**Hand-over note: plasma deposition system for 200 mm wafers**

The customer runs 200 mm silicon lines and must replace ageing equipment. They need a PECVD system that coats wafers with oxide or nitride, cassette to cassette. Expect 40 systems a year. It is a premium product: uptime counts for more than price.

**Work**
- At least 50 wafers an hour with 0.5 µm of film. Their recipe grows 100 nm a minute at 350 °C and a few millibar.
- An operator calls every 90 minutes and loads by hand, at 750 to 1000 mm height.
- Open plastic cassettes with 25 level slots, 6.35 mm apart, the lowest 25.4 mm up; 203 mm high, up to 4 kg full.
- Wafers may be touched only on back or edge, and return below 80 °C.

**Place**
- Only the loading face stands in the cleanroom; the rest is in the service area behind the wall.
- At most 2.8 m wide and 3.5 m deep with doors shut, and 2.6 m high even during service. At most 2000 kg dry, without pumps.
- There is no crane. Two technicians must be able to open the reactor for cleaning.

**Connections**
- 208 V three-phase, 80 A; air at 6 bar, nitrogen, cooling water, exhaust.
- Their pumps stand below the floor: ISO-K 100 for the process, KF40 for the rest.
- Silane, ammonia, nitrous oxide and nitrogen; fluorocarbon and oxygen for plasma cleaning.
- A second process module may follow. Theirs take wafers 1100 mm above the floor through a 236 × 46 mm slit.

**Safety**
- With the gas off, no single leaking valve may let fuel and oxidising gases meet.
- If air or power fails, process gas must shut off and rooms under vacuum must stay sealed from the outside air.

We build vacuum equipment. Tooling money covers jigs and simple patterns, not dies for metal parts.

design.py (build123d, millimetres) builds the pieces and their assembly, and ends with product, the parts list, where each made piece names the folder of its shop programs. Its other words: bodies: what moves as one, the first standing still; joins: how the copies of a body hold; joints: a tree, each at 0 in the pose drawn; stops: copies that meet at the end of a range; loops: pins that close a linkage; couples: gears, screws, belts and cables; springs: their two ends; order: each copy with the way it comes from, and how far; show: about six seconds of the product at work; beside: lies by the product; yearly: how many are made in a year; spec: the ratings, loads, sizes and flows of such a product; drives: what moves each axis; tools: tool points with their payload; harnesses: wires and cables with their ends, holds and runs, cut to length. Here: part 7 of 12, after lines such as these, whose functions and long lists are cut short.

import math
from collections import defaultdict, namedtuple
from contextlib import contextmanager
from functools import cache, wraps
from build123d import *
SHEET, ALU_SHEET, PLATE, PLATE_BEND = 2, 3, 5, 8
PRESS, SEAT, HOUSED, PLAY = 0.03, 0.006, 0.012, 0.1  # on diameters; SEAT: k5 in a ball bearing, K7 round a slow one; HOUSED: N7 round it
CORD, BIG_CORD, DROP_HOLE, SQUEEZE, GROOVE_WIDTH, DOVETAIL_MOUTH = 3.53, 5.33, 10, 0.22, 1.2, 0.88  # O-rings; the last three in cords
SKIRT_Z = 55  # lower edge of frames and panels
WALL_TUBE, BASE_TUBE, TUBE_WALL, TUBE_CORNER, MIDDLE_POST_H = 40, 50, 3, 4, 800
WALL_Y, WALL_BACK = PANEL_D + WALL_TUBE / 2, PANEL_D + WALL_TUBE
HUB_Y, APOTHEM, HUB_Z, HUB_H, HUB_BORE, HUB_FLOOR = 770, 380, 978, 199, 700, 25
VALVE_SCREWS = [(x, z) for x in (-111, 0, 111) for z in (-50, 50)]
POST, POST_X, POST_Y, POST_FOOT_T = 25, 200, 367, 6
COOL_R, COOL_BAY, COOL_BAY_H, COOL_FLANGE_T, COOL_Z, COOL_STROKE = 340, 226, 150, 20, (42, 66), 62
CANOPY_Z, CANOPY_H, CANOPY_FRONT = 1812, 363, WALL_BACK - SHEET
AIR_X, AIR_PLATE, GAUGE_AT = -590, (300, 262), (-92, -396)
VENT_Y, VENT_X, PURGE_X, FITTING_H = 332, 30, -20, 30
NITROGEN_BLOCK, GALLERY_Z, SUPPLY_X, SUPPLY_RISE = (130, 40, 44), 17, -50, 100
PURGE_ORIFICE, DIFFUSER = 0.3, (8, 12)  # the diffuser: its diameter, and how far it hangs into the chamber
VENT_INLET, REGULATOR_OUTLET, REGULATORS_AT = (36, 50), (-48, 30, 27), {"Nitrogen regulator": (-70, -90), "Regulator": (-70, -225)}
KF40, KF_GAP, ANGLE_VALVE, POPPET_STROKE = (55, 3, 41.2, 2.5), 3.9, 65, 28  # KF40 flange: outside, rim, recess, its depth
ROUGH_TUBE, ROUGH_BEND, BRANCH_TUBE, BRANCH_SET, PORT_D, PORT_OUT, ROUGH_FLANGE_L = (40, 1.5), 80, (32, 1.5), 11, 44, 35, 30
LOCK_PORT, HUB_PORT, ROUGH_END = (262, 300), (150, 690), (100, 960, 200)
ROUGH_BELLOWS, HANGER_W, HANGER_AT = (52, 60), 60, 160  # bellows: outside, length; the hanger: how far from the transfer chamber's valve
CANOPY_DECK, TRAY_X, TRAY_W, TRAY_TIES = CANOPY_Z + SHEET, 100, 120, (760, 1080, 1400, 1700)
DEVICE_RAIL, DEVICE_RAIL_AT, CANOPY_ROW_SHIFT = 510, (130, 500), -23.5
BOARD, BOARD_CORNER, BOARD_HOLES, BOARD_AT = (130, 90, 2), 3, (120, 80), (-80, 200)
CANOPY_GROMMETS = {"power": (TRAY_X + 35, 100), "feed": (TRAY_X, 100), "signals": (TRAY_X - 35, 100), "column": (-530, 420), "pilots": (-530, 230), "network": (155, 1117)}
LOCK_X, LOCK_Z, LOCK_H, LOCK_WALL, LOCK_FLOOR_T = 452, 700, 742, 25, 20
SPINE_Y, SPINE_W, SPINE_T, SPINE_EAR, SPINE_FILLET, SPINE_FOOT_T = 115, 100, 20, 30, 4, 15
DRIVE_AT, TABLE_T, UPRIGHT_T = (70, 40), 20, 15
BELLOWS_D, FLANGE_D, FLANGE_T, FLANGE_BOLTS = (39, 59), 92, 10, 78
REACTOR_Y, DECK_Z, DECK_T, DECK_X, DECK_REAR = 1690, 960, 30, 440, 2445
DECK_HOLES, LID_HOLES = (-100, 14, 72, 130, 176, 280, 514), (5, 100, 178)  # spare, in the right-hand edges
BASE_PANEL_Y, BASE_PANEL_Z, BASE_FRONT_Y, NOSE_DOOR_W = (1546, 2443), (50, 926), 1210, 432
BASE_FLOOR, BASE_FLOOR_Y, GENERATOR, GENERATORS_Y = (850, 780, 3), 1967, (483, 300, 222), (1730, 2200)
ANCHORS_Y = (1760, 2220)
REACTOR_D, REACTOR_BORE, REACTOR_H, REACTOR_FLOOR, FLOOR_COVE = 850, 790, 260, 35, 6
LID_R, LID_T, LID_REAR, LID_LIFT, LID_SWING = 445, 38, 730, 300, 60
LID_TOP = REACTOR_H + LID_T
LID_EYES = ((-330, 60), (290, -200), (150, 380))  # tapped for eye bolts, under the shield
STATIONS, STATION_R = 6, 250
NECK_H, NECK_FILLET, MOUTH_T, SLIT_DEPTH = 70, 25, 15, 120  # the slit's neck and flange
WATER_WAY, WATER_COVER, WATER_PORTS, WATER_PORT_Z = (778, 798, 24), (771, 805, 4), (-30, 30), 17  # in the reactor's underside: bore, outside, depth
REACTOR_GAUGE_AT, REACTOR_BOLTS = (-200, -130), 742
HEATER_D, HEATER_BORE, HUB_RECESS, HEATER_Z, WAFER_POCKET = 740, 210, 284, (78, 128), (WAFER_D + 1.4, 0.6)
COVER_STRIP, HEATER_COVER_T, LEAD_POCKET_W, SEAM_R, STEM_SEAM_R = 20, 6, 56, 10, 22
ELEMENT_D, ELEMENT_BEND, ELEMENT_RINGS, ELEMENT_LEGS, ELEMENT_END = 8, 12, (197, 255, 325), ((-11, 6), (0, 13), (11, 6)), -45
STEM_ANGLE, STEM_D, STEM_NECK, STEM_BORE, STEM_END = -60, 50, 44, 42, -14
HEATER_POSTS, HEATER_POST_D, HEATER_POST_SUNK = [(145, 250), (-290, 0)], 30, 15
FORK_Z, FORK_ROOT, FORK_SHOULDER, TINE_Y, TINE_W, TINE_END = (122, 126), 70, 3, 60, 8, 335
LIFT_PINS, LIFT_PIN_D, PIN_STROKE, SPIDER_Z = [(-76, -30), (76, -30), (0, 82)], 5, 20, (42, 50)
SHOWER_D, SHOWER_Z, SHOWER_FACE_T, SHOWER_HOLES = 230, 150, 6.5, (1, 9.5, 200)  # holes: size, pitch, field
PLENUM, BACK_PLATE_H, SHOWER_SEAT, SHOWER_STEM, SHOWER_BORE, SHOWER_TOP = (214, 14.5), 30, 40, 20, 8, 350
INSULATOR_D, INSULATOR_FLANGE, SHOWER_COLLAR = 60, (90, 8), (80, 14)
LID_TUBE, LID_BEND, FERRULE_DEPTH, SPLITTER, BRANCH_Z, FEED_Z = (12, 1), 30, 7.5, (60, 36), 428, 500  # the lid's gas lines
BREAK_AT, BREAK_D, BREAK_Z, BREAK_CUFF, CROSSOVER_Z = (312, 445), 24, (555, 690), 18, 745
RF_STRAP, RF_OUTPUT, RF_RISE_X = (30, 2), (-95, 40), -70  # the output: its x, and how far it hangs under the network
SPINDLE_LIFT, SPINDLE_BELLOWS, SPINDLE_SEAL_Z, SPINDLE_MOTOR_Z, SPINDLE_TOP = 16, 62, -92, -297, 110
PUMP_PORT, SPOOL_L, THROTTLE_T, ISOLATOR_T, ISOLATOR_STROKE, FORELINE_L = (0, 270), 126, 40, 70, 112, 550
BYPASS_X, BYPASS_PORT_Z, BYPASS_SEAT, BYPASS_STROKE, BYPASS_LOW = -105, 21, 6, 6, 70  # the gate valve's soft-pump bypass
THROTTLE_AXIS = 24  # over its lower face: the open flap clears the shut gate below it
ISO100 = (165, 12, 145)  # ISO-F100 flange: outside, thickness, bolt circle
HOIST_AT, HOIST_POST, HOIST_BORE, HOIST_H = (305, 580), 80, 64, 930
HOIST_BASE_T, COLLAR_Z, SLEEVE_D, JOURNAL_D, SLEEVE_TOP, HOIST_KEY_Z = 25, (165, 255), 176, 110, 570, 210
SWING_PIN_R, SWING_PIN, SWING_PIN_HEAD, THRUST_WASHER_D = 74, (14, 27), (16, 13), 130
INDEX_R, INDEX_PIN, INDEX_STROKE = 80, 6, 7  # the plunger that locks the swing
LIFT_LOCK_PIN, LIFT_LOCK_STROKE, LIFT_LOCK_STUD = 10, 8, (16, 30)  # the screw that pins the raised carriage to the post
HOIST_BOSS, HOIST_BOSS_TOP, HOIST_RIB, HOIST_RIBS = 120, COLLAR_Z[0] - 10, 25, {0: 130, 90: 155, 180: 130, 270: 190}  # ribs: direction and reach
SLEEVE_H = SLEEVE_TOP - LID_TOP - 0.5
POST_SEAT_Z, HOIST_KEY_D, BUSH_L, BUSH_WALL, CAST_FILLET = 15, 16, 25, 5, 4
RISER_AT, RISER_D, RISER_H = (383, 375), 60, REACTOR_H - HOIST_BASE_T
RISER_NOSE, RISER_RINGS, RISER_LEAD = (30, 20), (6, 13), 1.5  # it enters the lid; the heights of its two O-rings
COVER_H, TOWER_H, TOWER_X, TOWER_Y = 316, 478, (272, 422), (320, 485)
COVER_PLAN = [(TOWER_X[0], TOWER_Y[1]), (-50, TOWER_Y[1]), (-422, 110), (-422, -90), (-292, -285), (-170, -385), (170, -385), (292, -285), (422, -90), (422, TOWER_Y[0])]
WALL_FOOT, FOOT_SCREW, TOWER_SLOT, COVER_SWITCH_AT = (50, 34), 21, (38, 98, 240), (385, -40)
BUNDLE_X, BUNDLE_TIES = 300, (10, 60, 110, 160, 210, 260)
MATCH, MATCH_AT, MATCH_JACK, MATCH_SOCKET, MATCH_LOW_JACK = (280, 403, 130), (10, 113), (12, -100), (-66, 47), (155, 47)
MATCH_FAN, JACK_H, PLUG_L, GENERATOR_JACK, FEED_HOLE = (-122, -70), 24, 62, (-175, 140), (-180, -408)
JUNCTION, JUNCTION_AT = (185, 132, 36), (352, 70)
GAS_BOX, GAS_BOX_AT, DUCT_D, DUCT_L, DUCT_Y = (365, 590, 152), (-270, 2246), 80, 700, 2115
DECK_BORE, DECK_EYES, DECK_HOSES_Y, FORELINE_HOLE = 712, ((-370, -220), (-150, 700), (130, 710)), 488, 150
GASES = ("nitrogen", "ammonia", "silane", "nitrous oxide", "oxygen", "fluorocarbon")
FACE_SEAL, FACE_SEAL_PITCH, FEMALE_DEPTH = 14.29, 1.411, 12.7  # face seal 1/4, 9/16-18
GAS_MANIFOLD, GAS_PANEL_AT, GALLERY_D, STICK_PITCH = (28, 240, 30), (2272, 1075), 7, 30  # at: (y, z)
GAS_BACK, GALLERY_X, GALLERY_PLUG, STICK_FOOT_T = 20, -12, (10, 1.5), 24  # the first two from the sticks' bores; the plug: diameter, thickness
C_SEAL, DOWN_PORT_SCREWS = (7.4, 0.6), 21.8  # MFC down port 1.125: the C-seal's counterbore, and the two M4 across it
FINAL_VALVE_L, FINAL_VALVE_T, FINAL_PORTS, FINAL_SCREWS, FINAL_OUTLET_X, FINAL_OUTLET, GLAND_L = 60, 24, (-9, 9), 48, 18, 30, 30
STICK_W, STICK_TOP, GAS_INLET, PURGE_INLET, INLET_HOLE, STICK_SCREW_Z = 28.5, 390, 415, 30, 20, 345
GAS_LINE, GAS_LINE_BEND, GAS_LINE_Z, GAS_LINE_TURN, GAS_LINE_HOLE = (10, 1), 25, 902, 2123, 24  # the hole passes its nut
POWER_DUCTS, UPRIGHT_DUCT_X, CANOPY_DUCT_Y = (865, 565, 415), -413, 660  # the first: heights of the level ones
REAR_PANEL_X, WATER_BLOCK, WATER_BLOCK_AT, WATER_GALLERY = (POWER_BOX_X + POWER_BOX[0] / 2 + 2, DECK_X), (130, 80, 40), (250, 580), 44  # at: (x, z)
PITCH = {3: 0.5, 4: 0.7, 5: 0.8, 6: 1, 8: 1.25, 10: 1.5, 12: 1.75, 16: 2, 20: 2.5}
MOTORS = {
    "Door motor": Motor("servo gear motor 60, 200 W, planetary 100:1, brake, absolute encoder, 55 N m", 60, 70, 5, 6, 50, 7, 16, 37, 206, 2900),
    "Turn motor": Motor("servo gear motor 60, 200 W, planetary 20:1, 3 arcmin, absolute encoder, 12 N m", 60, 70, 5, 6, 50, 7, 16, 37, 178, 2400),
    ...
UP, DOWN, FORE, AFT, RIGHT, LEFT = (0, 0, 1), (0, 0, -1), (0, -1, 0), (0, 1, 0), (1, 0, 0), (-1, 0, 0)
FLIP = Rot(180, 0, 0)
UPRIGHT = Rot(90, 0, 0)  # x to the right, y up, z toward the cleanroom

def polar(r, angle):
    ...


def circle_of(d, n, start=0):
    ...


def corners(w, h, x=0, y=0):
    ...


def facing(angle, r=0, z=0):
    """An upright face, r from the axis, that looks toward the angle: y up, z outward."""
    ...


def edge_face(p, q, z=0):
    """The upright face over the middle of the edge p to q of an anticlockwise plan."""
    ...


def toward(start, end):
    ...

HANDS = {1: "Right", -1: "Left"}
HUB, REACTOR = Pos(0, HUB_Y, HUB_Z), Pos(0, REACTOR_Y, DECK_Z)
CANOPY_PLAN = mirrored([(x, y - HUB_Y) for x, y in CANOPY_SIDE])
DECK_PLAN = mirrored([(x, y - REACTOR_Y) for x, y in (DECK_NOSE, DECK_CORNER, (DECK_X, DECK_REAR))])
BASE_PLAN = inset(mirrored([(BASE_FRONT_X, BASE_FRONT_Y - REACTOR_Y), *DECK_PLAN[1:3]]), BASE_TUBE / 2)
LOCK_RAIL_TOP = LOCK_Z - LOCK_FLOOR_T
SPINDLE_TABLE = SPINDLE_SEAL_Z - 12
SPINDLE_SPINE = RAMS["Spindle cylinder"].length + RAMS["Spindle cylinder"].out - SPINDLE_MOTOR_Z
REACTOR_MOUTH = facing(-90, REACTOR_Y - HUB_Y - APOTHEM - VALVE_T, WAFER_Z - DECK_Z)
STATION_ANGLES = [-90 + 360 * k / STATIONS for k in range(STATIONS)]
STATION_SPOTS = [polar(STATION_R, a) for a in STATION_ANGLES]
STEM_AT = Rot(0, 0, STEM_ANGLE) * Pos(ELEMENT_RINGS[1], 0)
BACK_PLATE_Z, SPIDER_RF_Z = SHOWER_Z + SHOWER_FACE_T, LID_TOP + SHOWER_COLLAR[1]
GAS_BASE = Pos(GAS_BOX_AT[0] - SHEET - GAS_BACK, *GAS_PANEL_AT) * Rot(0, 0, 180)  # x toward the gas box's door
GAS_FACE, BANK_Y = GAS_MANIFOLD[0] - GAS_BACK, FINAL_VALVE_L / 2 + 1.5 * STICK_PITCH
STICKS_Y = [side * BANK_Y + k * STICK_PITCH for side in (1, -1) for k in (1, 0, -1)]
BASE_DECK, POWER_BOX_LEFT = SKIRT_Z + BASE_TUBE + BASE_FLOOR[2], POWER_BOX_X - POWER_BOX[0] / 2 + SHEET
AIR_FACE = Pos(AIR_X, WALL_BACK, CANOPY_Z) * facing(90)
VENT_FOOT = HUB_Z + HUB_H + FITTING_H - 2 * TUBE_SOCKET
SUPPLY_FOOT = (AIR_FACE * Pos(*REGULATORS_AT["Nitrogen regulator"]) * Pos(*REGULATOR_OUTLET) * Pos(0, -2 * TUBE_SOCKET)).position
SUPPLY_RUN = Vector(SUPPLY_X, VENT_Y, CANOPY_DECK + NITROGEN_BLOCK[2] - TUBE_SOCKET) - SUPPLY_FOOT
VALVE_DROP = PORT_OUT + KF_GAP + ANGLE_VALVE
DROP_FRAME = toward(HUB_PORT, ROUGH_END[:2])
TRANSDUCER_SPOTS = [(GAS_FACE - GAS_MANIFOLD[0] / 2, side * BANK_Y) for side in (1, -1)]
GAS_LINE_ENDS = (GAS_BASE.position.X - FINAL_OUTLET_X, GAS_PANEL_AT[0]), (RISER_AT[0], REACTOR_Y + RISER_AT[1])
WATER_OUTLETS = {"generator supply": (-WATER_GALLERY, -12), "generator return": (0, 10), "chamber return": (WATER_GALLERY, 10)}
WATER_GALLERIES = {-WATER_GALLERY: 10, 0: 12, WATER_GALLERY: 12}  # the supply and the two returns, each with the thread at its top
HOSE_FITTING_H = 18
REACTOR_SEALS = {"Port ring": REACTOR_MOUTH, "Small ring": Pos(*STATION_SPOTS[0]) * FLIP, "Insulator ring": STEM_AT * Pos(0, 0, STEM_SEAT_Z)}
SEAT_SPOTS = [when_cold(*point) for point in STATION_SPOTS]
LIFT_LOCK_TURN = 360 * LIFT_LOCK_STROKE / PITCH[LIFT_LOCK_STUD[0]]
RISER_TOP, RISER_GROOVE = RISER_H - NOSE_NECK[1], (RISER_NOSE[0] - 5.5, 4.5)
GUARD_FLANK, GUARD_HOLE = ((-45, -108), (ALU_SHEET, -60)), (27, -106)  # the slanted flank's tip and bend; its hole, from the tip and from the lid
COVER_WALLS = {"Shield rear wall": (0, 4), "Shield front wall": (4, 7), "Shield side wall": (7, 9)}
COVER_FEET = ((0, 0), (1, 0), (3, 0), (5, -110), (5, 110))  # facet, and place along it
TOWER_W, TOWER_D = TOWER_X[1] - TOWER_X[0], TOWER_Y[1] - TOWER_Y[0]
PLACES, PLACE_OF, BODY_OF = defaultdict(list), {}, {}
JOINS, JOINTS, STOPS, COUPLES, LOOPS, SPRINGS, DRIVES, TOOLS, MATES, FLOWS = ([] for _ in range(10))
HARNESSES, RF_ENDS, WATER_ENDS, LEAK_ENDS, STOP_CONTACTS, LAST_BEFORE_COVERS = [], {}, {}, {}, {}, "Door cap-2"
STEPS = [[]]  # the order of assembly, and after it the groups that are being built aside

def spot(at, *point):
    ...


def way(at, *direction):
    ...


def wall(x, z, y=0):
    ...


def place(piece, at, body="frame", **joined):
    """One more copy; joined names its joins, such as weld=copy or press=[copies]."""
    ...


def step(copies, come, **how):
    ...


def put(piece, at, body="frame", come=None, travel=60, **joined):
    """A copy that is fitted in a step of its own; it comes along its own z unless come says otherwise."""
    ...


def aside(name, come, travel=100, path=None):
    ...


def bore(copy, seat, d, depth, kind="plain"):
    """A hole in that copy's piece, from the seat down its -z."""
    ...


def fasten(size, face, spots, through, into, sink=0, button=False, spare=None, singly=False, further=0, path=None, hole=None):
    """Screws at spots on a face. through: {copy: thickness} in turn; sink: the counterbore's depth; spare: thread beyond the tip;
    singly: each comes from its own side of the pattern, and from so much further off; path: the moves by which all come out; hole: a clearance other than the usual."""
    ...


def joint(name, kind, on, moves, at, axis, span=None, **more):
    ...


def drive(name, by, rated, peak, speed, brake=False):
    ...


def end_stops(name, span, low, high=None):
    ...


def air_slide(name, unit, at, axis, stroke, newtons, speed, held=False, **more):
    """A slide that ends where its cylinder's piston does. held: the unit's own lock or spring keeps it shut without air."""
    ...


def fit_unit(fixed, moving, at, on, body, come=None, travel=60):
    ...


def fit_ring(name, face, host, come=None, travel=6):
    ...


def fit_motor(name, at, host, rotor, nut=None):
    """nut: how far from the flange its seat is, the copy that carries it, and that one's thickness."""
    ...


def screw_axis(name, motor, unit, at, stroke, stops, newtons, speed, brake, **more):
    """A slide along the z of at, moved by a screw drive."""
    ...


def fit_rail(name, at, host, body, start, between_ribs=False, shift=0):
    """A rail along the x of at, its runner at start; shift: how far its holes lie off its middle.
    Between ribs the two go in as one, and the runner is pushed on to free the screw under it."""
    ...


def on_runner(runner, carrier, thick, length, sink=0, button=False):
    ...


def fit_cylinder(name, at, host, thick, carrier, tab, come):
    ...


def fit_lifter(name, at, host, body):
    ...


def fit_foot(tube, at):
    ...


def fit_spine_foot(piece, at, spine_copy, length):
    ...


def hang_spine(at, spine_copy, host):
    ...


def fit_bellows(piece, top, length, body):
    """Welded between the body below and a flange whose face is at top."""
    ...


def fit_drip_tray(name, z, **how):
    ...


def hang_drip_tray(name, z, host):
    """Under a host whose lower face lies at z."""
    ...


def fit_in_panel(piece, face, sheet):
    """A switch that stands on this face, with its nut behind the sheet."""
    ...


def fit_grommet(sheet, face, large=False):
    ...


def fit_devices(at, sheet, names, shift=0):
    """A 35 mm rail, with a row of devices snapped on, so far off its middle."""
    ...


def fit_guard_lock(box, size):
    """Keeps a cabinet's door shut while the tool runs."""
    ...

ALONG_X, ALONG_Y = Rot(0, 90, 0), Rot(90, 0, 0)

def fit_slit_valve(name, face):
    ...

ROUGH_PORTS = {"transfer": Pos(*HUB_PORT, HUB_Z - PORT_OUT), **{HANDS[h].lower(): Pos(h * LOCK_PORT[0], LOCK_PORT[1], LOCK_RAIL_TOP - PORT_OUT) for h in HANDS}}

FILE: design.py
def build_roughing():
    """Three valves and their pipes are welded up, with a bellows at each valve; the chambers are lowered onto them."""
    low, end, x = LOCK_RAIL_TOP - VALVE_DROP, Pos(*ROUGH_END), ROUGH_END[0]
    with aside("roughing line", UP, 2000):
        cross = put("Roughing cross tube", Pos(ANGLE_VALVE + ROUGH_BELLOWS[1] - LOCK_PORT[0], LOCK_PORT[1], low) * ALONG_X)
        branch = put("Roughing branch", Pos(x, LOCK_PORT[1] + BRANCH_SET, low) * facing(90), weld=cross)
        drop = put("Roughing drop", DROP_FRAME * Pos(0, 0, HUB_Z - VALVE_DROP), come=AFT, weld=branch)
        put("Pipe hanger", DROP_FRAME * Pos(HANGER_AT, 0, HUB_Z) * Rot(0, 0, 180), weld=drop)
        for tube, y, angle in ((cross, LOCK_PORT[1], 90), (drop, ROUGH_END[1], -90)):
            bore(tube, Pos(x, y) * facing(angle, ROUGH_TUBE[0] / 2, low), BRANCH_TUBE[0], 12)
        MATES.append([put("Roughing flange", end, come=DOWN, weld=drop), "KF40 flange", spot(end), list(DOWN)])
        for (room, port), tube, turn in zip(ROUGH_PORTS.items(), (drop, cross, cross), (DROP_FRAME.orientation.Z, 180, 0)):
            name, at = room + " roughing", port * Pos(0, 0, -KF_GAP) * Rot(0, 0, turn) * FLIP
            bellows = put("Roughing bellows", at * Pos(ANGLE_VALVE, 0, ANGLE_VALVE) * ALONG_X, come=way(at, *LEFT), weld=tube)
            unit = fit_unit("Roughing valve body", "Roughing valve poppet", at, "frame", name, way(at, *LEFT))
            JOINS.append([unit[0], bellows, "weld"])
            air_slide(name, unit, at * Pos(0, 0, 115), DOWN, POPPET_STROKE, 900, 60)
            FLOWS.append({"of": "nitrogen", "bar": 1, "in": spot(port, 0, 0, 20), "out": spot(end, 0, 0, 10), "open": {name: POPPET_STROKE}, "shut": {name: 0}, "bore": 12})
        step([place("Centering ring", port * Pos(0, 0, -KF_GAP / 2)) for port in ROUGH_PORTS.values()], UP, travel=320)


def clamp_roughing(chamber):
    for k, port in enumerate(ROUGH_PORTS.values(), 1):
        at, flanges = port * Pos(0, 0, -KF_GAP / 2), [f"Roughing port-{k}", f"Roughing valve body-{k}"]
        outward = math.copysign(1, port.position.X)
        step([place("Clamp jaw", at * Rot(0, 0, 180), clamp=flanges)], None, path=[[0, 40, 0], [90, 0, 0], [0, 0, 400 - at.position.Z], [0, -at.position.Y - 100, 0]])
        step([place("Flange clamp", at, clamp=flanges)], None, path=[[0, -40, 0], [90 * outward, 0, 0], [0, 0, 400 - at.position.Z], [0, -at.position.Y, 0]])
        MATES.append([flanges[0], "KF40 flange", spot(port), list(DOWN)])
    fasten("M6x16", PLACE_OF["Pipe hanger-1"] * Pos(0, 35, -PLATE) * FLIP, [(-20, 0), (20, 0)], {"Pipe hanger-1": PLATE}, chamber)


def build_nitrogen(chamber, floor):
    """The block and its five tubes are welded up, and lowered through the canopy's floor into their fittings."""
    at, fittings = Pos(0, VENT_Y, CANOPY_DECK), {}
    for name, x, stud, passage in (("Vent", VENT_X, 16, 9), ("Purge", PURGE_X, 10, DIFFUSER[0] + 0.4)):
        port = Pos(x, VENT_Y, HUB_Z + HUB_H)
        bore(chamber, port, stud, 13, "tapped")
        bore(chamber, port, passage, HUB_H - COOL_BAY_H)
        fittings[name] = place(name + " fitting", port)
    step(fittings.values(), None, path=[[0, 0, 65], [-60, 0, 0], [0, -400, 0]])
    with aside("nitrogen lines", UP, 650):
        manifold = put("Nitrogen block", at)
        for name, x, hole in (("Vent", VENT_X, 15), ("Purge", PURGE_X, 9)):
            bore(floor, at * Pos(x, 0), hole, SHEET)
            put(name + " line", Pos(x, VENT_Y, VENT_FOOT), come=DOWN, weld=manifold, crimp=fittings[name])
        for k, h in enumerate(HANDS, 1):
            bore(floor, at * Pos(h * LOCK_X, 0), 9, SHEET)
            put("Lock vent tube", at * Rot(0, 0, 90 - 90 * h), come=(h, 0, 0), weld=manifold, crimp=f"Vent valve-{k}")
        bore(floor, Pos(SUPPLY_FOOT.X, SUPPLY_FOOT.Y, CANOPY_DECK), 9, SHEET)
        put("Nitrogen feed", Pos(SUPPLY_FOOT) * Rot(0, 0, math.degrees(math.atan2(SUPPLY_RUN.Y, SUPPLY_RUN.X))), weld=manifold, crimp="Nitrogen regulator-1")
        step([place("Block valve", at * Pos(x, 0, NITROGEN_BLOCK[2])) for x in (VENT_X, PURGE_X)], UP, travel=70)
    fasten("M4x8", at * Pos(0, 0, -SHEET) * FLIP, [(-52, -12), (52, 12)], {floor: SHEET}, manifold, button=True)


def build_canopy(chamber):
    low = Pos(0, HUB_Y, CANOPY_Z)
    floor = put("Canopy floor", low * Rot(0, 180, 0), come=UP)
    for k, h in enumerate(HANDS, 1):
        fasten("M8x25", low * Pos(0, 0, SHEET), [(h * POST_X, POST_Y)], {floor: SHEET}, f"Canopy post-{k}")
    fasten("M6x16", facing(90, WALL_BACK + SHEET, CANOPY_Z + WALL_TUBE / 2), [(-350, 0), (350, 0)], {floor: SHEET}, "Canopy bearer-1")
    build_nitrogen(chamber, floor)
    for point in CANOPY_GROMMETS.values():
        fit_grommet(floor, Pos(*point, CANOPY_DECK))
    fit_devices(Pos(*DEVICE_RAIL_AT, CANOPY_DECK), floor, ("Contactor", "Power supply", "Fuse unit", "Safety relay", "Contactor", "Breaker", "Terminal row"), CANOPY_ROW_SHIFT)
    put("Wiring duct", Pos(DEVICE_RAIL_AT[0], CANOPY_DUCT_Y, CANOPY_DECK), glue=floor)
    fit_devices(Pos(*BOARD_AT, CANOPY_DECK), floor, ("Board carrier",))
    return floor


def close_canopy(floor):
    middle = Pos(0, HUB_Y, CANOPY_Z + CANOPY_H / 2)
    rows, faces = (-CANOPY_H / 2 + 16, CANOPY_H / 2 - 16), []
    for h, edges in ((1, (0, 1)), (-1, (3, 4))):
        panel = put("Canopy side", middle * Rot(0, 90 - 90 * h, 0) * Pos(*CANOPY_PLAN[1]), come=(h, 0, 0))
        faces += [(panel, k) for k in edges]
    faces.append((put("Canopy back", middle * edge_face(*CANOPY_PLAN[2:4])), 2))
    for y, tray_copy in zip(rows, (floor, None)):
        tray_copy = tray_copy or put("Canopy roof", middle * Pos(0, 0, CANOPY_H / 2))
        for panel, k in faces:
            reach = math.dist(*CANOPY_PLAN[k:k + 2]) / 2 - (75 if k in (0, 4) else 25)
            fasten("M4x8", middle * edge_face(*CANOPY_PLAN[k:k + 2]), [(s * reach, y) for s in {0: (-1,), 4: (1,)}.get(k, (-1, 1))], {panel: SHEET}, tray_copy, button=True)
    at = PLACE_OF[panel] * Pos(0, -50)
    fasten("M4x8", at * Pos(0, 0, 3), corners(68, 150), {put("Connector plate", at): 3}, panel, button=True)


def build_air_panel():
    """Pilot valves, and a regulator each for air and nitrogen."""
    plate = put("Air plate", AIR_FACE, come=FORE, travel=100)
    fasten("M5x10", Pos(AIR_X, WALL_Y, CANOPY_Z - SHEET) * FLIP, [(-120, 0), (120, 0)], {plate: SHEET}, "Canopy bearer-1", button=True)
    for piece, point, size, thick, sink, (x, y) in (("Valve island", (95, -180), "M4x30", 22, 0, (0, 63)), *((*unit, "M4x45", 53, 15, (28, 18)) for unit in REGULATORS_AT.items())):
        at = AIR_FACE * Pos(*point)
        fasten(size, at * Pos(0, 0, thick), [(x, y), (-x, -y)], {put(piece, at): thick}, plate, sink)


def fit_hose_end(name, port):
    WATER_ENDS[name] = end_on(put("Hose fitting", port, travel=20), "fitting", (0, 0, HOSE_FITTING_H), UP)


def fit_water_block(panel):
    at = wall(*WATER_BLOCK_AT, DECK_REAR)
    manifold = put("Water block", at)
    for x in WATER_GALLERIES:
        bore(panel, at * Pos(x, -24), 28, SHEET)
    fasten("M6x16", at * Pos(0, 0, -SHEET) * FLIP, [(-WATER_GALLERY / 2, 10), (WATER_GALLERY / 2, 10)], {panel: SHEET}, manifold)
    top = at * Pos(0, WATER_BLOCK[1] / 2, WATER_BLOCK[2] / 2) * Rot(-90, 0, 0)
    for x in (0, WATER_GALLERY):
        put("Flow switch", top * Pos(x, 0), travel=65)
    fit_hose_end("chamber supply", top * Pos(-WATER_GALLERY, 0))
    for name, point in WATER_OUTLETS.items():
        fit_hose_end(name, at * Pos(*point, WATER_BLOCK[2]))


def build_base():
    """The process module's frame, with what stands on it."""
    at, rings, legs = Pos(0, REACTOR_Y), [], {}
    faces = [at * edge_face(BASE_PLAN[k], BASE_PLAN[(k + 1) % 6]) for k in range(6)]
    nose = math.dist(*DECK_PLAN[:2])
    for z in (SKIRT_Z + BASE_TUBE / 2, DECK_Z - DECK_T - BASE_TUBE / 2):
        ring = []
        for k, piece in enumerate(("Base nose tube", "Base side tube", "Base rear tube", "Base side tube", "Base nose tube", "Base front tube")):
            seat = faces[k] * Pos(0, z) * Rot(0, -90, 0) * Rot(180 * (k in (3, 4)), 0, 0)
            ring.append(put(piece, seat, come=UP, weld=ring[-1:] + ring[:k == 5] + legs.get(k, [])))
        rings.append(ring)
        for h, k, beside in ((1, 0, 1), (-1, 4, 3)) if not legs else ():
            tall, edge = (DECK_Z - DECK_T + SKIRT_Z) / 2, at * edge_face(*DECK_PLAN[k:k + 2])
            legs[k] = [put("Base leg", edge * Pos(h * (nose / 2 - s), tall, -BASE_TUBE / 2) * Rot(-90, 0, 0), weld=ring[k]) for s in (BASE_TUBE / 2, 362)]
            legs[beside] = [put("Base leg", Pos(h * (DECK_X - BASE_TUBE / 2), DECK_REAR - 60, tall), weld=ring[beside])]
    (sills, heads), middle = rings, sum(BASE_PANEL_Y) / 2
    feet = [fit_foot(sills[k], faces[k] * Pos(x, 0) * Rot(-90, 0, 0)) for k, row in ((1, (-340, 340)), (3, (-340, 340)), (5, (0,))) for x in row]
    for h, k in ((1, 1), (-1, 3)):
        for y in (middle - 330, middle + 330):
            put("Panel hanger", Pos(h * DECK_X, y, BASE_PANEL_Z[1] - SHEET) * Rot(0, 0, 90 - 90 * h) * UPRIGHT, come=(h, 0, 0), weld=heads[k])
        for y in ANCHORS_Y:
            put("Floor anchor", Pos(h * (DECK_X - BASE_TUBE / 2), y) * Rot(0, 0, 90 - 90 * h), come=DOWN, weld=sills[k])
    floor = put("Base floor", Pos(0, BASE_FLOOR_Y, SKIRT_Z + BASE_TUBE), come=RIGHT, travel=880, weld=[sills[1], sills[3]])  # stitched
    rear = put("Base rear panel", Pos(0, DECK_REAR), come=AFT, weld=[sills[2], heads[2]])
    step([place("Levelling foot", foot) for foot in feet], DOWN, travel=45)
    fit_water_block(rear)
    for piece, y in zip(("High frequency generator", "Low frequency generator"), GENERATORS_Y):
        seat = Pos(0, y, BASE_DECK)
        generator = place(piece, seat)
        step([generator], None, path=[[0, math.copysign(40, middle - y), 0], [720, 0, 0]])
        fasten("M6x16", seat * Pos(0, 0, 3), corners(GENERATOR[0] + 20, GENERATOR[1] - 60)[::2], {generator: 3}, floor)
    fit_drives(floor, BASE_DECK, [Pos(325, 2080) * Rot(0, 0, 180)], [Pos(325, 1850)], [Pos(-325, sum(GENERATORS_Y) / 2)])
    generator = "High frequency generator-1"
    fit_drip_tray("spindle seal", BASE_DECK + GENERATOR[2], travel=700, glue=generator)  # on foam tape
    RF_ENDS["generator"] = fit_coax_plug(generator, PLACE_OF[generator] * UPRIGHT * Pos(*GENERATOR_JACK, GENERATOR[1] / 2))
    return faces, sills, heads, legs


def build_process_module():
    faces, sills, heads, legs = build_base()
    with aside("reactor on its deck", UP, 800):
        deck = put("Deck", REACTOR)
        reactor, valve = build_reactor(deck)
        hoist = build_hoist(deck)
        build_foreline(reactor)
        hang_drip_tray("reactor wall", DECK_Z - DECK_T, deck)
    for y in DECK_HOLES:
        bore(deck, REACTOR * facing(0, DECK_X, -DECK_T / 2) * Pos(y, 0), 5, 12, "tapped")
    for point in DECK_EYES:
        bore(deck, REACTOR * Pos(*point), 12, 20, "tapped")
    through_nose_door = [[0, 0, -90], [0, 150, 0], [600, 0, 0]]
    for k, row, path in ((1, (-260, 260), None), (3, (-310, 310), None), (2, (0,), None), (5, (60,), through_nose_door)):
        fasten("M10x25", faces[k] * Pos(0, DECK_Z - DECK_T - BASE_TUBE) * ALONG_Y, [(s, 0) for s in row], {heads[k]: BASE_TUBE}, deck, sink=BASE_TUBE - TUBE_WALL, path=path)
    build_gas_box(deck)
    arm = build_reactor_lid(reactor, *hoist)
    build_power_box(sills[2], heads[2], arm)
    return valve, sills, legs


def build_spindle(reactor):
    at, body = REACTOR, "spindle lift"
    level = lambda z: at * Pos(0, 0, z)
    with aside("spindle drive", DOWN, 150):
        spine_copy = put("Spindle spine", at * Pos(0, SPINE_Y))
        runner = fit_rail("Short", at * Pos(0, SPINE_Y, (SPINDLE_TABLE + SPINDLE_MOTOR_Z) / 2) * UPRIGHT * Rot(0, 0, 90), spine_copy, body, -SPINDLE_LIFT / 2)
        bracket = put("Spindle bracket", level(SPINDLE_TABLE), body, FORE)
        on_runner(runner, bracket, UPRIGHT_T, 25)
        motor = fit_motor("Turn motor", level(SPINDLE_MOTOR_Z), bracket, "spindle")
        coupling = put("Spindle coupling", level(SPINDLE_MOTOR_Z + 15), "spindle", travel=200, clamp=motor[1])
        foot = fit_spine_foot("Cylinder foot", at, spine_copy, SPINDLE_SPINE)
        unit = fit_cylinder("Spindle cylinder", at * Pos(*DRIVE_AT, -SPINDLE_SPINE), foot, SPINE_FOOT_T, bracket, 12, (1, 0, 0))
        housing, shaft = fit_unit("Feedthrough housing", "Feedthrough shaft", level(SPINDLE_SEAL_Z), body, "spindle", travel=170)
        JOINS.append([coupling, shaft, "clamp"])
        with aside("spindle bellows", UP, 220):
            lower = put("Spindle flange", level(SPINDLE_SEAL_Z), body)
            flange = fit_bellows("Spindle bellows", at, SPINDLE_BELLOWS, body)
            fit_ring("Flange ring", level(SPINDLE_SEAL_Z) * FLIP, lower)
        fasten("M8x35", level(SPINDLE_SEAL_Z + 12), circle_of(110, 4, 45), {lower: 12, housing: 12}, bracket, singly=True)
    fasten("M5x16", level(-FLANGE_T) * FLIP, circle_of(FLANGE_BOLTS, 3, 90), {flange: FLANGE_T}, reactor, sink=4, singly=True, further=22)
    hang_spine(at, spine_copy, reactor)
    hub = put("Spindle hub", level(SPINDLE_TOP), "spindle")
    fasten("M5x30", level(FORK_Z[0] + FORK_SHOULDER), circle_of(14, 3), {hub: FORK_Z[0] + FORK_SHOULDER - SPINDLE_TOP}, shaft)
    forks = [place("Wafer fork", level(FORK_Z[0]) * Rot(0, 0, a), "spindle") for a in STATION_ANGLES]
    step(forks, UP, travel=30)
    clamp = put("Fork clamp", level(FORK_Z[1]), "spindle")
    for fork in forks:
        fasten("M4x16", PLACE_OF[fork] * Pos(0, 0, 9), [(85, 0)], {clamp: 5, fork: 4}, hub)
    air_slide(body, unit, PLACE_OF[runner], UP, SPINDLE_LIFT, 1000, 20)
    joint("spindle", "hinge", body, "spindle", level(SPINDLE_SEAL_Z), UP, after={body: SPINDLE_LIFT})
    drive("spindle", motor, 12, 36, 60)
    TOOLS.append({"on": forks[0], "at": spot(PLACE_OF[forks[0]], STATION_R, TINE_Y, 4), "payload_kg": 0.1})


def build_foreline(reactor):
    at, (_, thick, circle) = REACTOR * Pos(*PUMP_PORT), ISO100
    level, bolts = (lambda z: at * Pos(0, 0, z)), circle_of(circle, 8, 22.5)
    low = -SPOOL_L - THROTTLE_T - ISOLATOR_T
    with aside("pump stack", DOWN):
        middle = level(low + ISOLATOR_T / 2)
        gate = [place("Isolation valve body", middle), place("Isolation valve gate", middle, "isolation gate")]
        poppet = place("Bypass poppet", middle * Pos(BYPASS_X, 0), "soft pump")
        step([*gate, poppet], UP, travel=60)
        with aside("throttle valve", UP):
            throttle = fit_unit("Throttle body", "Throttle flap", level(THROTTLE_AXIS - SPOOL_L - THROTTLE_T), "frame", "throttle")
            fit_ring("Large ring", level(-SPOOL_L - THROTTLE_T) * FLIP, throttle[0])
        with aside("spool", UP):
            tube = put("Spool tube", level(thick - SPOOL_L))
            upper, lower = (put("Foreline flange", face, weld=tube) for face in (at, level(-SPOOL_L) * FLIP))
            for flange in (upper, lower):
                fit_ring("Large ring", PLACE_OF[flange], flange)
        fasten("M8x65", level(thick - SPOOL_L), bolts, {lower: thick, throttle[0]: THROTTLE_T}, gate[0], singly=True)
    fasten("M8x25", level(-thick) * FLIP, bolts, {upper: thick}, reactor, singly=True, further=22)
    with aside("foreline", DOWN):
        tube = put("Foreline tube", level(low - FORELINE_L + thick))
        flange, end = put("Foreline flange", level(low), weld=tube), put("Pump flange", level(low - FORELINE_L) * FLIP, weld=tube)
        fit_ring("Large ring", level(low), flange)
    fasten("M8x25", level(low - thick) * FLIP, bolts, {flange: thick}, gate[0], singly=True)
    air_slide("isolation gate", gate, PLACE_OF[gate[0]], AFT, ISOLATOR_STROKE, 700, 80, held=True)
    air_slide("soft pump", [gate[0], poppet], PLACE_OF[poppet] * Pos(0, 0, -35), DOWN, BYPASS_STROKE, 250, 40, held=True)
    FLOWS.append({"of": "nitrogen", "bar": 1, "in": spot(level(low + ISOLATOR_T - 5)), "out": spot(PLACE_OF[end], 0, 0, -10),
                  "open": {"soft pump": BYPASS_STROKE}, "shut": {"soft pump": 0}, "bore": BYPASS_SEAT - 1})
    joint("throttle", "hinge", "frame", "throttle", PLACE_OF[throttle[0]], (1, 0, 0), (0, 90))
    drive("throttle", throttle, 2, 2.5, 90)
    MATES.append([end, "ISO-K100 flange", spot(PLACE_OF[end]), list(DOWN)])

def build_heater(reactor):
    low, stem_at = REACTOR * Pos(0, 0, HEATER_Z[0]), REACTOR * STEM_AT
    for point in HEATER_POSTS:
        bore(reactor, REACTOR * Pos(*point, REACTOR_FLOOR), HEATER_POST_D, HEATER_POST_SUNK, "reamed")
        put("Heater post", REACTOR * Pos(*point))
    fit_ring("Insulator ring", REACTOR * REACTOR_SEALS["Insulator ring"], reactor)
    with aside("heater", UP, 340):
        heater = put("Heater block", low)
        for ring in ("Inner", "Middle", "Outer"):
            put(ring + " element", low * Pos(0, 0, HEATER_COVER_T + ELEMENT_D / 2) * Rot(0, 0, STEM_ANGLE), come=DOWN, travel=160)
        cover = put("Heater cover", low, come=DOWN, travel=160, stir=heater)  # along all its edges; the seats are cut afterwards
        put("Heater stem", stem_at, come=DOWN, travel=160, weld=cover)
        well = stem_at * Pos(0, 0, HEATER_Z[0] + HEATER_COVER_T + ELEMENT_D)
        bore(heater, well * FLIP, 6, 16, "tapped")
        put("Thermocouple", well, come=DOWN, travel=170)
    put("Stem nut", stem_at * FLIP, travel=80)
    for point in circle_of(HEATER_D - 80, 3):  # for eye bolts
        bore(heater, REACTOR * Pos(*point, HEATER_Z[1]), 8, 16, "tapped")
    MATES.append([heater, "wafer pocket 200", spot(REACTOR, *SEAT_SPOTS[3], HEATER_Z[1] - WAFER_POCKET[1]), list(UP)])


def build_reactor(deck):
    at, mouth = REACTOR, REACTOR * REACTOR_MOUTH
    with aside("cooled reactor", UP):
        reactor = put("Reactor body", at)
        put("Water way cover", at, come=DOWN, stir=reactor)
    fasten("M12x50", at * Pos(0, 0, -DECK_T) * FLIP, circle_of(REACTOR_BOLTS, 4, 45), {deck: DECK_T}, reactor)
    for point in circle_of(REACTOR_BORE - 100, 3, 30):  # for eye bolts
        bore(reactor, at * Pos(*point, REACTOR_FLOOR), 12, 20, "tapped")
    fit_ring("Port ring", mouth, reactor)
    valve = fit_slit_valve("reactor", mouth)
    for side in (-1, 1):
        spots = [(x, z) for x, z in VALVE_SCREWS if z * side > 0]
        fasten("M8x25", mouth * Rot(0, 180, 0) * Pos(0, 0, MOUTH_T), spots, {reactor: MOUTH_T}, valve, spare=2, path=[[0, 27, 0], [320, 0, 0]])
    first = at * Pos(*STATION_SPOTS[0])
    rod = fit_lifter("Pin lifter", first, reactor, "lift pins")
    spider = put("Pin spider", first * Pos(0, 0, SPIDER_Z[0]), "lift pins")
    fasten("M6x16", first * Pos(0, 0, SPIDER_Z[1]), [(0, 0)], {spider: 8}, rod)
    for point in LIFT_PINS:
        bore(spider, first * Pos(*point, SPIDER_Z[1]), LIFT_PIN_D, 6)
        put("Lift pin", first * Pos(*point, SPIDER_Z[0]), "lift pins", rests=spider)
    build_heater(reactor)
    build_spindle(reactor)
    port = at * Pos(*REACTOR_GAUGE_AT) * FLIP
    bore(reactor, port, 16, 15, "tapped")
    bore(reactor, port, 10, REACTOR_FLOOR)
    put("Reactor gauge", port)
    MATES.append([reactor, "slit 200", spot(mouth), way(mouth)])
    ports = {end: at * Pos(x, 0) * facing(90, REACTOR_D / 2 - 3, WATER_PORT_Z) for end, x in zip(("out", "in"), WATER_PORTS)}
    for end, port in ports.items():
        fit_hose_end("wall " + end, port)
    FLOWS.append({"of": "water", "bar": 4, "bore": 5, **{end: spot(port, 0, 0, HOSE_FITTING_H - 4) for end, port in ports.items()}})
    return reactor, valve


def build_hoist(deck):
    at, body = REACTOR * Pos(*HOIST_AT), "hoist"
    level = lambda z: at * Pos(0, 0, z)
    with aside("hoist column", UP):  # joined under a press
        foot = put("Hoist foot", at)
        post = put("Hoist post", at, travel=HOIST_BOSS_TOP, press=foot)
    riser_at = REACTOR * Pos(*RISER_AT)
    with aside("gas riser", UP):
        riser = put("Gas riser", riser_at * Pos(0, 0, HOIST_BASE_T))
        nose = put("Riser nose", PLACE_OF[riser] * Pos(0, 0, RISER_TOP))
        put("Riser cap", PLACE_OF[nose], weld=riser)  # three tacks
    fasten("M8x65", riser_at * Pos(0, 0, -DECK_T) * FLIP, circle_of(40, 2, 90), {deck: DECK_T, foot: HOIST_BASE_T}, riser)
    bore(foot, riser_at * FLIP, 14, HOIST_BASE_T)
    for point, d in zip(GAS_LINE_ENDS, (GAS_LINE_HOLE, 14)):
        bore(deck, Pos(*point, DECK_Z), d, DECK_T)
    with aside("gas line", DOWN, 350):
        line = put("Gas line", Pos(), weld=nose)
        put("Gas gland", GAS_BASE * Pos(FINAL_OUTLET_X, 0, -FINAL_OUTLET), weld=line)
    fasten("M12x50", level(HOIST_BASE_T), [*corners(224, 112), (105, 122), (-105, 122), (90, -120)], {foot: HOIST_BASE_T}, deck, spare=5)
    for z in RISER_RINGS:
        fit_ring("Small ring", riser_at * Pos(0, 0, REACTOR_H + z + (0.5 - SQUEEZE) * CORD), nose, travel=RISER_NOSE[1])
    switch_at = riser_at * Pos(-3, -58)
    bore(deck, switch_at, 12, DECK_T, "tapped")
    put("Lid switch", switch_at)
    nut_block = place("Hoist nut block", level(HOIST_KEY_Z), body)
    with aside("hoist jack", DOWN, MOTORS["Hoist motor"].out + 5):  # it goes in, and comes out, from below with its nut block
        unit = fit_motor("Hoist motor", level(-DECK_T), deck, "hoist screw", (DECK_T + HOIST_KEY_Z - 20, nut_block, 40))
        flange_screws, STEPS[-1][1] = STEPS[-1][1], {"put": [nut_block], "from": list(UP), "travel": 400}
    STEPS[-1].append(flange_screws)
    with aside("hoist carriage", UP, 820):
        carriage = put("Hoist carriage", level(COLLAR_Z[0]), body)
        put("Hoist bush", level(COLLAR_Z[0]), body, DOWN, press=carriage)
        put("Hoist bush", level(SLEEVE_TOP - 25), body, press=carriage)
        bore(carriage, at * Pos(SWING_PIN_R, 0, COLLAR_Z[0]) * FLIP, SWING_PIN[0], COLLAR_Z[1] - COLLAR_Z[0], "reamed")
        pin = put("Swing pin", at * Pos(SWING_PIN_R, 0, COLLAR_Z[1]), body, press=carriage)
    for angle in (90, 270):
        bore(carriage, at * facing(angle, SLEEVE_D / 2, HOIST_KEY_Z), HOIST_KEY_D, SLEEVE_D / 2 - 38, "reamed")
        bore(nut_block, at * facing(angle, HOIST_BORE / 2, HOIST_KEY_Z), HOIST_KEY_D, 18, "reamed")
        key = put("Hoist key", at * facing(angle, 21, HOIST_KEY_Z), body, travel=70, press=[carriage, nut_block])
    seat, (stud, length) = at * facing(180, SLEEVE_D / 2, HOIST_KEY_Z), LIFT_LOCK_STUD
    bore(carriage, seat, stud, length + 2, "tapped")
    bore(carriage, seat, LIFT_LOCK_PIN + 2 * PLAY, (SLEEVE_D - HOIST_POST) / 2 + 1)
    bore(post, at * facing(180, HOIST_POST / 2, HOIST_KEY_Z + LID_LIFT), LIFT_LOCK_PIN + 1, (HOIST_POST - HOIST_BORE) / 2 + 2)
    lock = put("Lift lock pin", seat, "lift lock", travel=60)
    joint("lift lock", "screw", body, "lift lock", seat * Pos(0, 0, -10), way(seat, *DOWN), (0, LIFT_LOCK_TURN), pitch=PITCH[stud], after={"lid lift": LID_LIFT})
    end_stops("lift lock", (LIFT_LOCK_TURN,), (lock, carriage))
    put("Thrust washer", level(COLLAR_Z[1]), body, travel=700)
    screw_axis("lid lift", "Hoist motor", unit, at, LID_LIFT, [(key, post)], 8000, 10, True)
    return post, carriage, pin


def fit_cleat(face, lid):
    """Behind an upright face of the shield; the wall's screws meet it 26 and 170 over the lid."""
    at = face * Pos(-8, 0, -ALU_SHEET) * Rot(-90, 0, 0)
    cleat = put("Shield cleat", at, BODY_OF[lid])
    fasten("M6x35", at * Pos(0, 0, 20), [(-8, 16)], {cleat: 20}, lid)
    return cleat


def hang_showerheads(lid):
    body, stations = BODY_OF[lid], [REACTOR * Pos(*point) for point in STATION_SPOTS]
    step([place("Shower collar", at * Pos(0, 0, LID_TOP), body) for at in stations], UP, travel=30)
    with aside("RF star", UP):
        star = put("Feed star", REACTOR * Pos(0, 0, SPIDER_RF_Z), body)
        put("Feed strap", REACTOR * Pos(0, 0, SPIDER_RF_Z + RF_STRAP[1]), body, solder=star)  # silver solder
    for k, at in enumerate(stations, 1):
        fit_ring("Insulator ring", at * Pos(0, 0, REACTOR_H) * FLIP, lid)
        with aside(f"showerhead {k}", DOWN, 120):
            head = put("Showerhead", at * Pos(0, 0, BACK_PLATE_Z), body)
            put("Shower stem", PLACE_OF[head], body, weld=head)
            put("Shower face", at * Pos(0, 0, SHOWER_Z), body, DOWN, weld=head)
            fit_ring("Small ring", at * Pos(0, 0, REACTOR_H - INSULATOR_FLANGE[1]) * FLIP, head, UP)
            put("Shower insulator", at * Pos(0, 0, REACTOR_H), body, travel=110)
        put("Shower nut", at * Pos(0, 0, SPIDER_RF_Z + RF_STRAP[1]), body)


def lay_lid_gas(lid):
    """From the riser through the lid, up the tower, down through the break, and by the splitter to the six stems."""
    body, port = BODY_OF[lid], REACTOR * Pos(*RISER_AT, LID_TOP)
    bore(lid, port, 16, LID_T - RISER_NOSE[1] - 1, "tapped")
    fitting = put("Vent fitting", port, body)
    with aside("lid gas lines", UP):
        with aside("gas break", UP):
            ceramic = put("Gas break", REACTOR * Pos(*BREAK_AT), body)
            put("Tower tube", REACTOR * toward(RISER_AT, BREAK_AT), body, weld=ceramic, crimp=fitting)
            feed = put("Splitter feed", REACTOR * toward((0, 0), BREAK_AT), body, DOWN, weld=ceramic)
        splitter = put("Gas splitter", REACTOR * Pos(0, 0, BRANCH_Z), body, DOWN, weld=feed)
        for angle, point in zip(STATION_ANGLES, STATION_SPOTS):
            branch = put("Gas branch", REACTOR * Rot(0, 0, angle), body, (*polar(1, angle), 0), 20, weld=splitter)
            put("Weld nipple", REACTOR * Pos(*point, SHOWER_TOP), body, DOWN, weld=branch)


def build_shield(lid):
    body, top = BODY_OF[lid], REACTOR * Pos(0, 0, LID_TOP)
    corner, faces = top * Pos(TOWER_X[0], TOWER_Y[0]), [top * edge_face(*COVER_PLAN[k:k + 2]) for k in range(9)]
    with aside("gas tower", UP, 470):
        tower = put("Gas tower", corner, body)
        cap = put("Tower cap", corner, body, LEFT, weld=tower)
    fasten("M6x16", corner * Pos(0, 0, ALU_SHEET), [(-FOOT_SCREW, y) for y in (TOWER_SLOT[1] + 12, TOWER_D - 25)], {cap: ALU_SHEET}, lid)
    walls = {}
    for piece, (first, last) in list(COVER_WALLS.items())[:2]:
        walls.update(dict.fromkeys(range(first, last), put(piece, top * Pos(*COVER_PLAN[first]), body, travel=500)))
    for k, s in COVER_FEET:
        fasten("M6x16", faces[k] * Pos(s, ALU_SHEET, -FOOT_SCREW) * Rot(-90, 0, 0), [(0, 0)], {walls[k]: ALU_SHEET}, lid)
    seats = [faces[7] * Pos(-84, 0), faces[8] * Pos(128, 0)]
    cleats = [fit_cleat(seat, lid) for seat in seats]
    with aside("shield top", UP, 200):
        roof = put("Shield top", top * Pos(0, 0, COVER_H), body)
        fit_in_panel("Cover switch", top * Pos(*COVER_SWITCH_AT, COVER_H - PLATE) * FLIP, roof)
    for point in [(BUNDLE_X + x, y) for x in (-8, 8) for y in BUNDLE_TIES]:
        bore(roof, top * Pos(*point, COVER_H), 4, PLATE)
    rim_screws = {0: (100,), 1: (0,), 2: (0,), 3: (50,), 4: (0,), 5: (0,), 6: (-50, 50), 7: (-84, 25), 8: (-169, -40, 89)}
    to_roof = lambda k, sheet: fasten("M5x10", faces[k], [(s, COVER_H - 16) for s in rim_screws[k]], {sheet: ALU_SHEET}, roof, button=True)
    for k, sheet in walls.items():
        to_roof(k, sheet)
    at = top * Pos(*MATCH_AT, COVER_H) * Rot(0, 0, 90)
    network = put("Matching network", at, body)
    fasten("M5x10", at * Pos(0, 0, 3), corners(MATCH[1] + 15, MATCH[0] - 50)[::2], {network: 3}, roof, button=True)
    output = top * Pos(RF_OUTPUT[0], 0, COVER_H - RF_OUTPUT[1] - RF_STRAP[1]) * FLIP
    fasten("M6x16", output, [(0, 0)], {"Feed strap-1": RF_STRAP[1]}, network, path=[[0, 0, -18], [0, 60, 0], [560, 0, 0]])
    door = put("Shield side wall", top * Pos(*COVER_PLAN[7]), body, RIGHT)
    for k, seat, cleat in zip((7, 8), seats, cleats):
        fasten("M5x10", seat, [(0, 26), (0, 170)], {door: ALU_SHEET}, cleat, button=True)
        to_roof(k, door)
    face = top * Pos(TOWER_X[1], *JUNCTION_AT) * facing(0)
    cover = put("Junction cover", face, body)
    for side, sheet in ((-1, door), (1, tower)):
        fasten("M4x45", face * Pos(0, 0, JUNCTION[2]), [(side * 52, 57), (side * 84, -25)], {cover: JUNCTION[2]}, sheet)
    RF_ENDS["network"] = fit_coax_plug(network, at * Pos(*MATCH_JACK, MATCH[2]))


def build_reactor_lid(reactor, post, carriage, pin):
    body, top, hoist = "reactor lid", REACTOR * Pos(0, 0, LID_TOP), REACTOR * Pos(*HOIST_AT)
    fit_ring("Reactor ring", REACTOR * Pos(0, 0, REACTOR_H), reactor)
    with aside(body, UP, 820):
        lid = put("Reactor lid", REACTOR * Pos(0, 0, REACTOR_H), body)
        with aside("lid sleeve", UP):
            socket = put("Lid sleeve", hoist * Pos(0, 0, LID_TOP), body)
            put("Swing bush", PLACE_OF[socket], body, DOWN, press=socket)
            put("Swing bush", PLACE_OF[socket] * Pos(0, 0, SLEEVE_H - BUSH_L), body, press=socket)
        fasten("M12x50", hoist * Pos(0, 0, REACTOR_H) * FLIP, [polar(72, a) for a in (90, 150, 210, 270, 330)], {lid: LID_T}, socket, sink=13)
        hang_showerheads(lid)
    for y in LID_HOLES:
        bore(lid, top * facing(0, LID_R, -LID_T / 2) * Pos(y, 0), 5, 12, "tapped")
    for point in LID_EYES:
        bore(lid, top * Pos(*point), 12, 20, "tapped")
    # Swung by hand once the plunger is pulled
    joint("lid swing", "hinge", "hoist", body, hoist * Pos(0, 0, LID_TOP), UP, (0, LID_SWING), after={"lid lift": LID_LIFT, "swing lock": INDEX_STROKE}, holds_by=["Swing bush-1", carriage])
    end_stops("lid swing", (0, LID_SWING), (lid, pin))
    guard_at = REACTOR * Pos(LID_R, RISER_AT[1] - 5, REACTOR_H)
    fasten("M5x10", guard_at * facing(0, ALU_SHEET, 20), [(-44, 0), (42, 0)], {put("Riser guard", guard_at, body, (1, 0, 0)): ALU_SHEET}, lid, button=True)
    bore("Riser guard-1", guard_at * toward(*GUARD_FLANK) * Pos(GUARD_HOLE[0], 0) * facing(-90, 0, GUARD_HOLE[1]), 6, ALU_SHEET)
    lay_lid_gas(lid)
    build_shield(lid)
    arm = put("Chain arm", hoist * Pos(0, 0, SLEEVE_TOP), "hoist", travel=400)
    fasten("M4x16", hoist * Pos(0, 0, SLEEVE_TOP + PLATE), circle_of(99, 3), {arm: PLATE}, carriage)
    seat = hoist * Pos(-INDEX_R, 0, SLEEVE_TOP + PLATE)
    bore(arm, seat, 12, PLATE, "tapped")
    for swung, depth in ((0, INDEX_STROKE + 1), (LID_SWING, 3)):  # only at home does the pin go right in, and let the hoist run
        bore(socket, PLACE_OF[socket] * Pos(*polar(INDEX_R, 180 - swung), SLEEVE_H), INDEX_PIN, depth)
    unit = fit_unit("Plunger body", "Plunger pin", seat, "hoist", "swing lock")
    joint("swing lock", "slide", "hoist", "swing lock", seat * Pos(0, 0, 18), UP, (0, INDEX_STROKE), holds_by=unit)
    end_stops("swing lock", (0, INDEX_STROKE), unit[::-1])
    put("Hoist cap", hoist * Pos(0, 0, HOIST_H), rests=post)
    return arm


def build_gas_box(deck):
    w, high, deep = GAS_BOX
    at, middle = Pos(*GAS_BOX_AT, DECK_Z + high / 2) * facing(0), Pos(GAS_BOX_AT[0] - deep / 2, GAS_BOX_AT[1], DECK_Z + SHEET)
    with aside("gas box", UP, 200):
        box, duct_at = put("Gas box", at), Pos(GAS_BOX_AT[0] - deep / 2, DUCT_Y, DECK_Z + high)
        bore(box, duct_at, DUCT_D - 4, SHEET)
        bore(box, Pos(*GAS_LINE_ENDS[0], DECK_Z + SHEET), GAS_LINE_HOLE, SHEET)
        put("Exhaust duct", duct_at, weld=box)
        fit_grommet(box, middle, large=True)
    fasten("M6x16", middle, corners(80, 200)[::2], {box: SHEET}, deck)
    fit_in_panel("Exhaust switch", middle * facing(-90, SHEET - w / 2, high - 100), box)
    with aside("gas panel", None, path=[[0, 0, FEMALE_DEPTH + 1], [-200, 0, 0]]):
        manifold, sticks, ports = put("Gas manifold", GAS_BASE), [], GAS_BASE * Pos(0, 0, GAS_MANIFOLD[2] / 2)
        for angle, point in zip((90, -90), TRANSDUCER_SPOTS):
            put("Gallery plug", ports * Pos(GALLERY_X, 0) * facing(angle, GAS_MANIFOLD[1] / 2), weld=manifold)
            put("Pressure transducer", GAS_BASE * Pos(*point) * FLIP)
        valve = put("Final valve", GAS_BASE * Pos(FINAL_OUTLET_X, 0), come=LEFT)
        fasten("M5x30", ports * facing(0, GAS_FACE + FINAL_VALVE_T), circle_of(FINAL_SCREWS, 2), {valve: FINAL_VALVE_T}, manifold)
        for y in STICKS_Y:
            sticks.append(put("Gas stick", ports * Pos(0, y), come=LEFT, travel=140))
            fasten("M4x30", ports * Pos(0, y) * facing(0, GAS_FACE + STICK_FOOT_T), circle_of(DOWN_PORT_SCREWS, 2), {sticks[-1]: STICK_FOOT_T}, manifold)
    fasten("M5x10", GAS_BASE * facing(180, GAS_BACK + SHEET, 6), circle_of(2 * BANK_Y - STICK_PITCH, 2), {box: SHEET}, manifold, button=True)
    for stick in sticks:
        fasten("M5x10", PLACE_OF[stick] * facing(180, GAS_BACK + SHEET, STICK_SCREW_Z), [(0, 0)], {box: SHEET}, stick, button=True)
    for stick in sticks:  # the fab's lines come through the roof, so that their joints lie in the exhausted box
        for x in (0, PURGE_INLET):
            bore(box, Pos(*spot(PLACE_OF[stick], x, 0, 0)[:2], DECK_Z + high), INLET_HOLE, SHEET)
    fit_guard_lock(box, GAS_BOX)
    stick = sticks[GASES.index("nitrogen")]
    inlet = PLACE_OF[stick] * Pos(0, 0, GAS_INLET)
    MATES.append([stick, "face seal 1/4 female", spot(inlet), list(UP)])
    FLOWS.append({"of": "nitrogen", "bar": 2, "in": spot(inlet, 0, 0, -5), "out": spot(REACTOR, *STATION_SPOTS[0], SHOWER_Z - 10), "bore": SHOWER_HOLES[0]})


def inside_power_box(x, z):
    """On its back wall; z points to the door."""
    return Pos(x, DECK_REAR + SHEET, z) * facing(90)
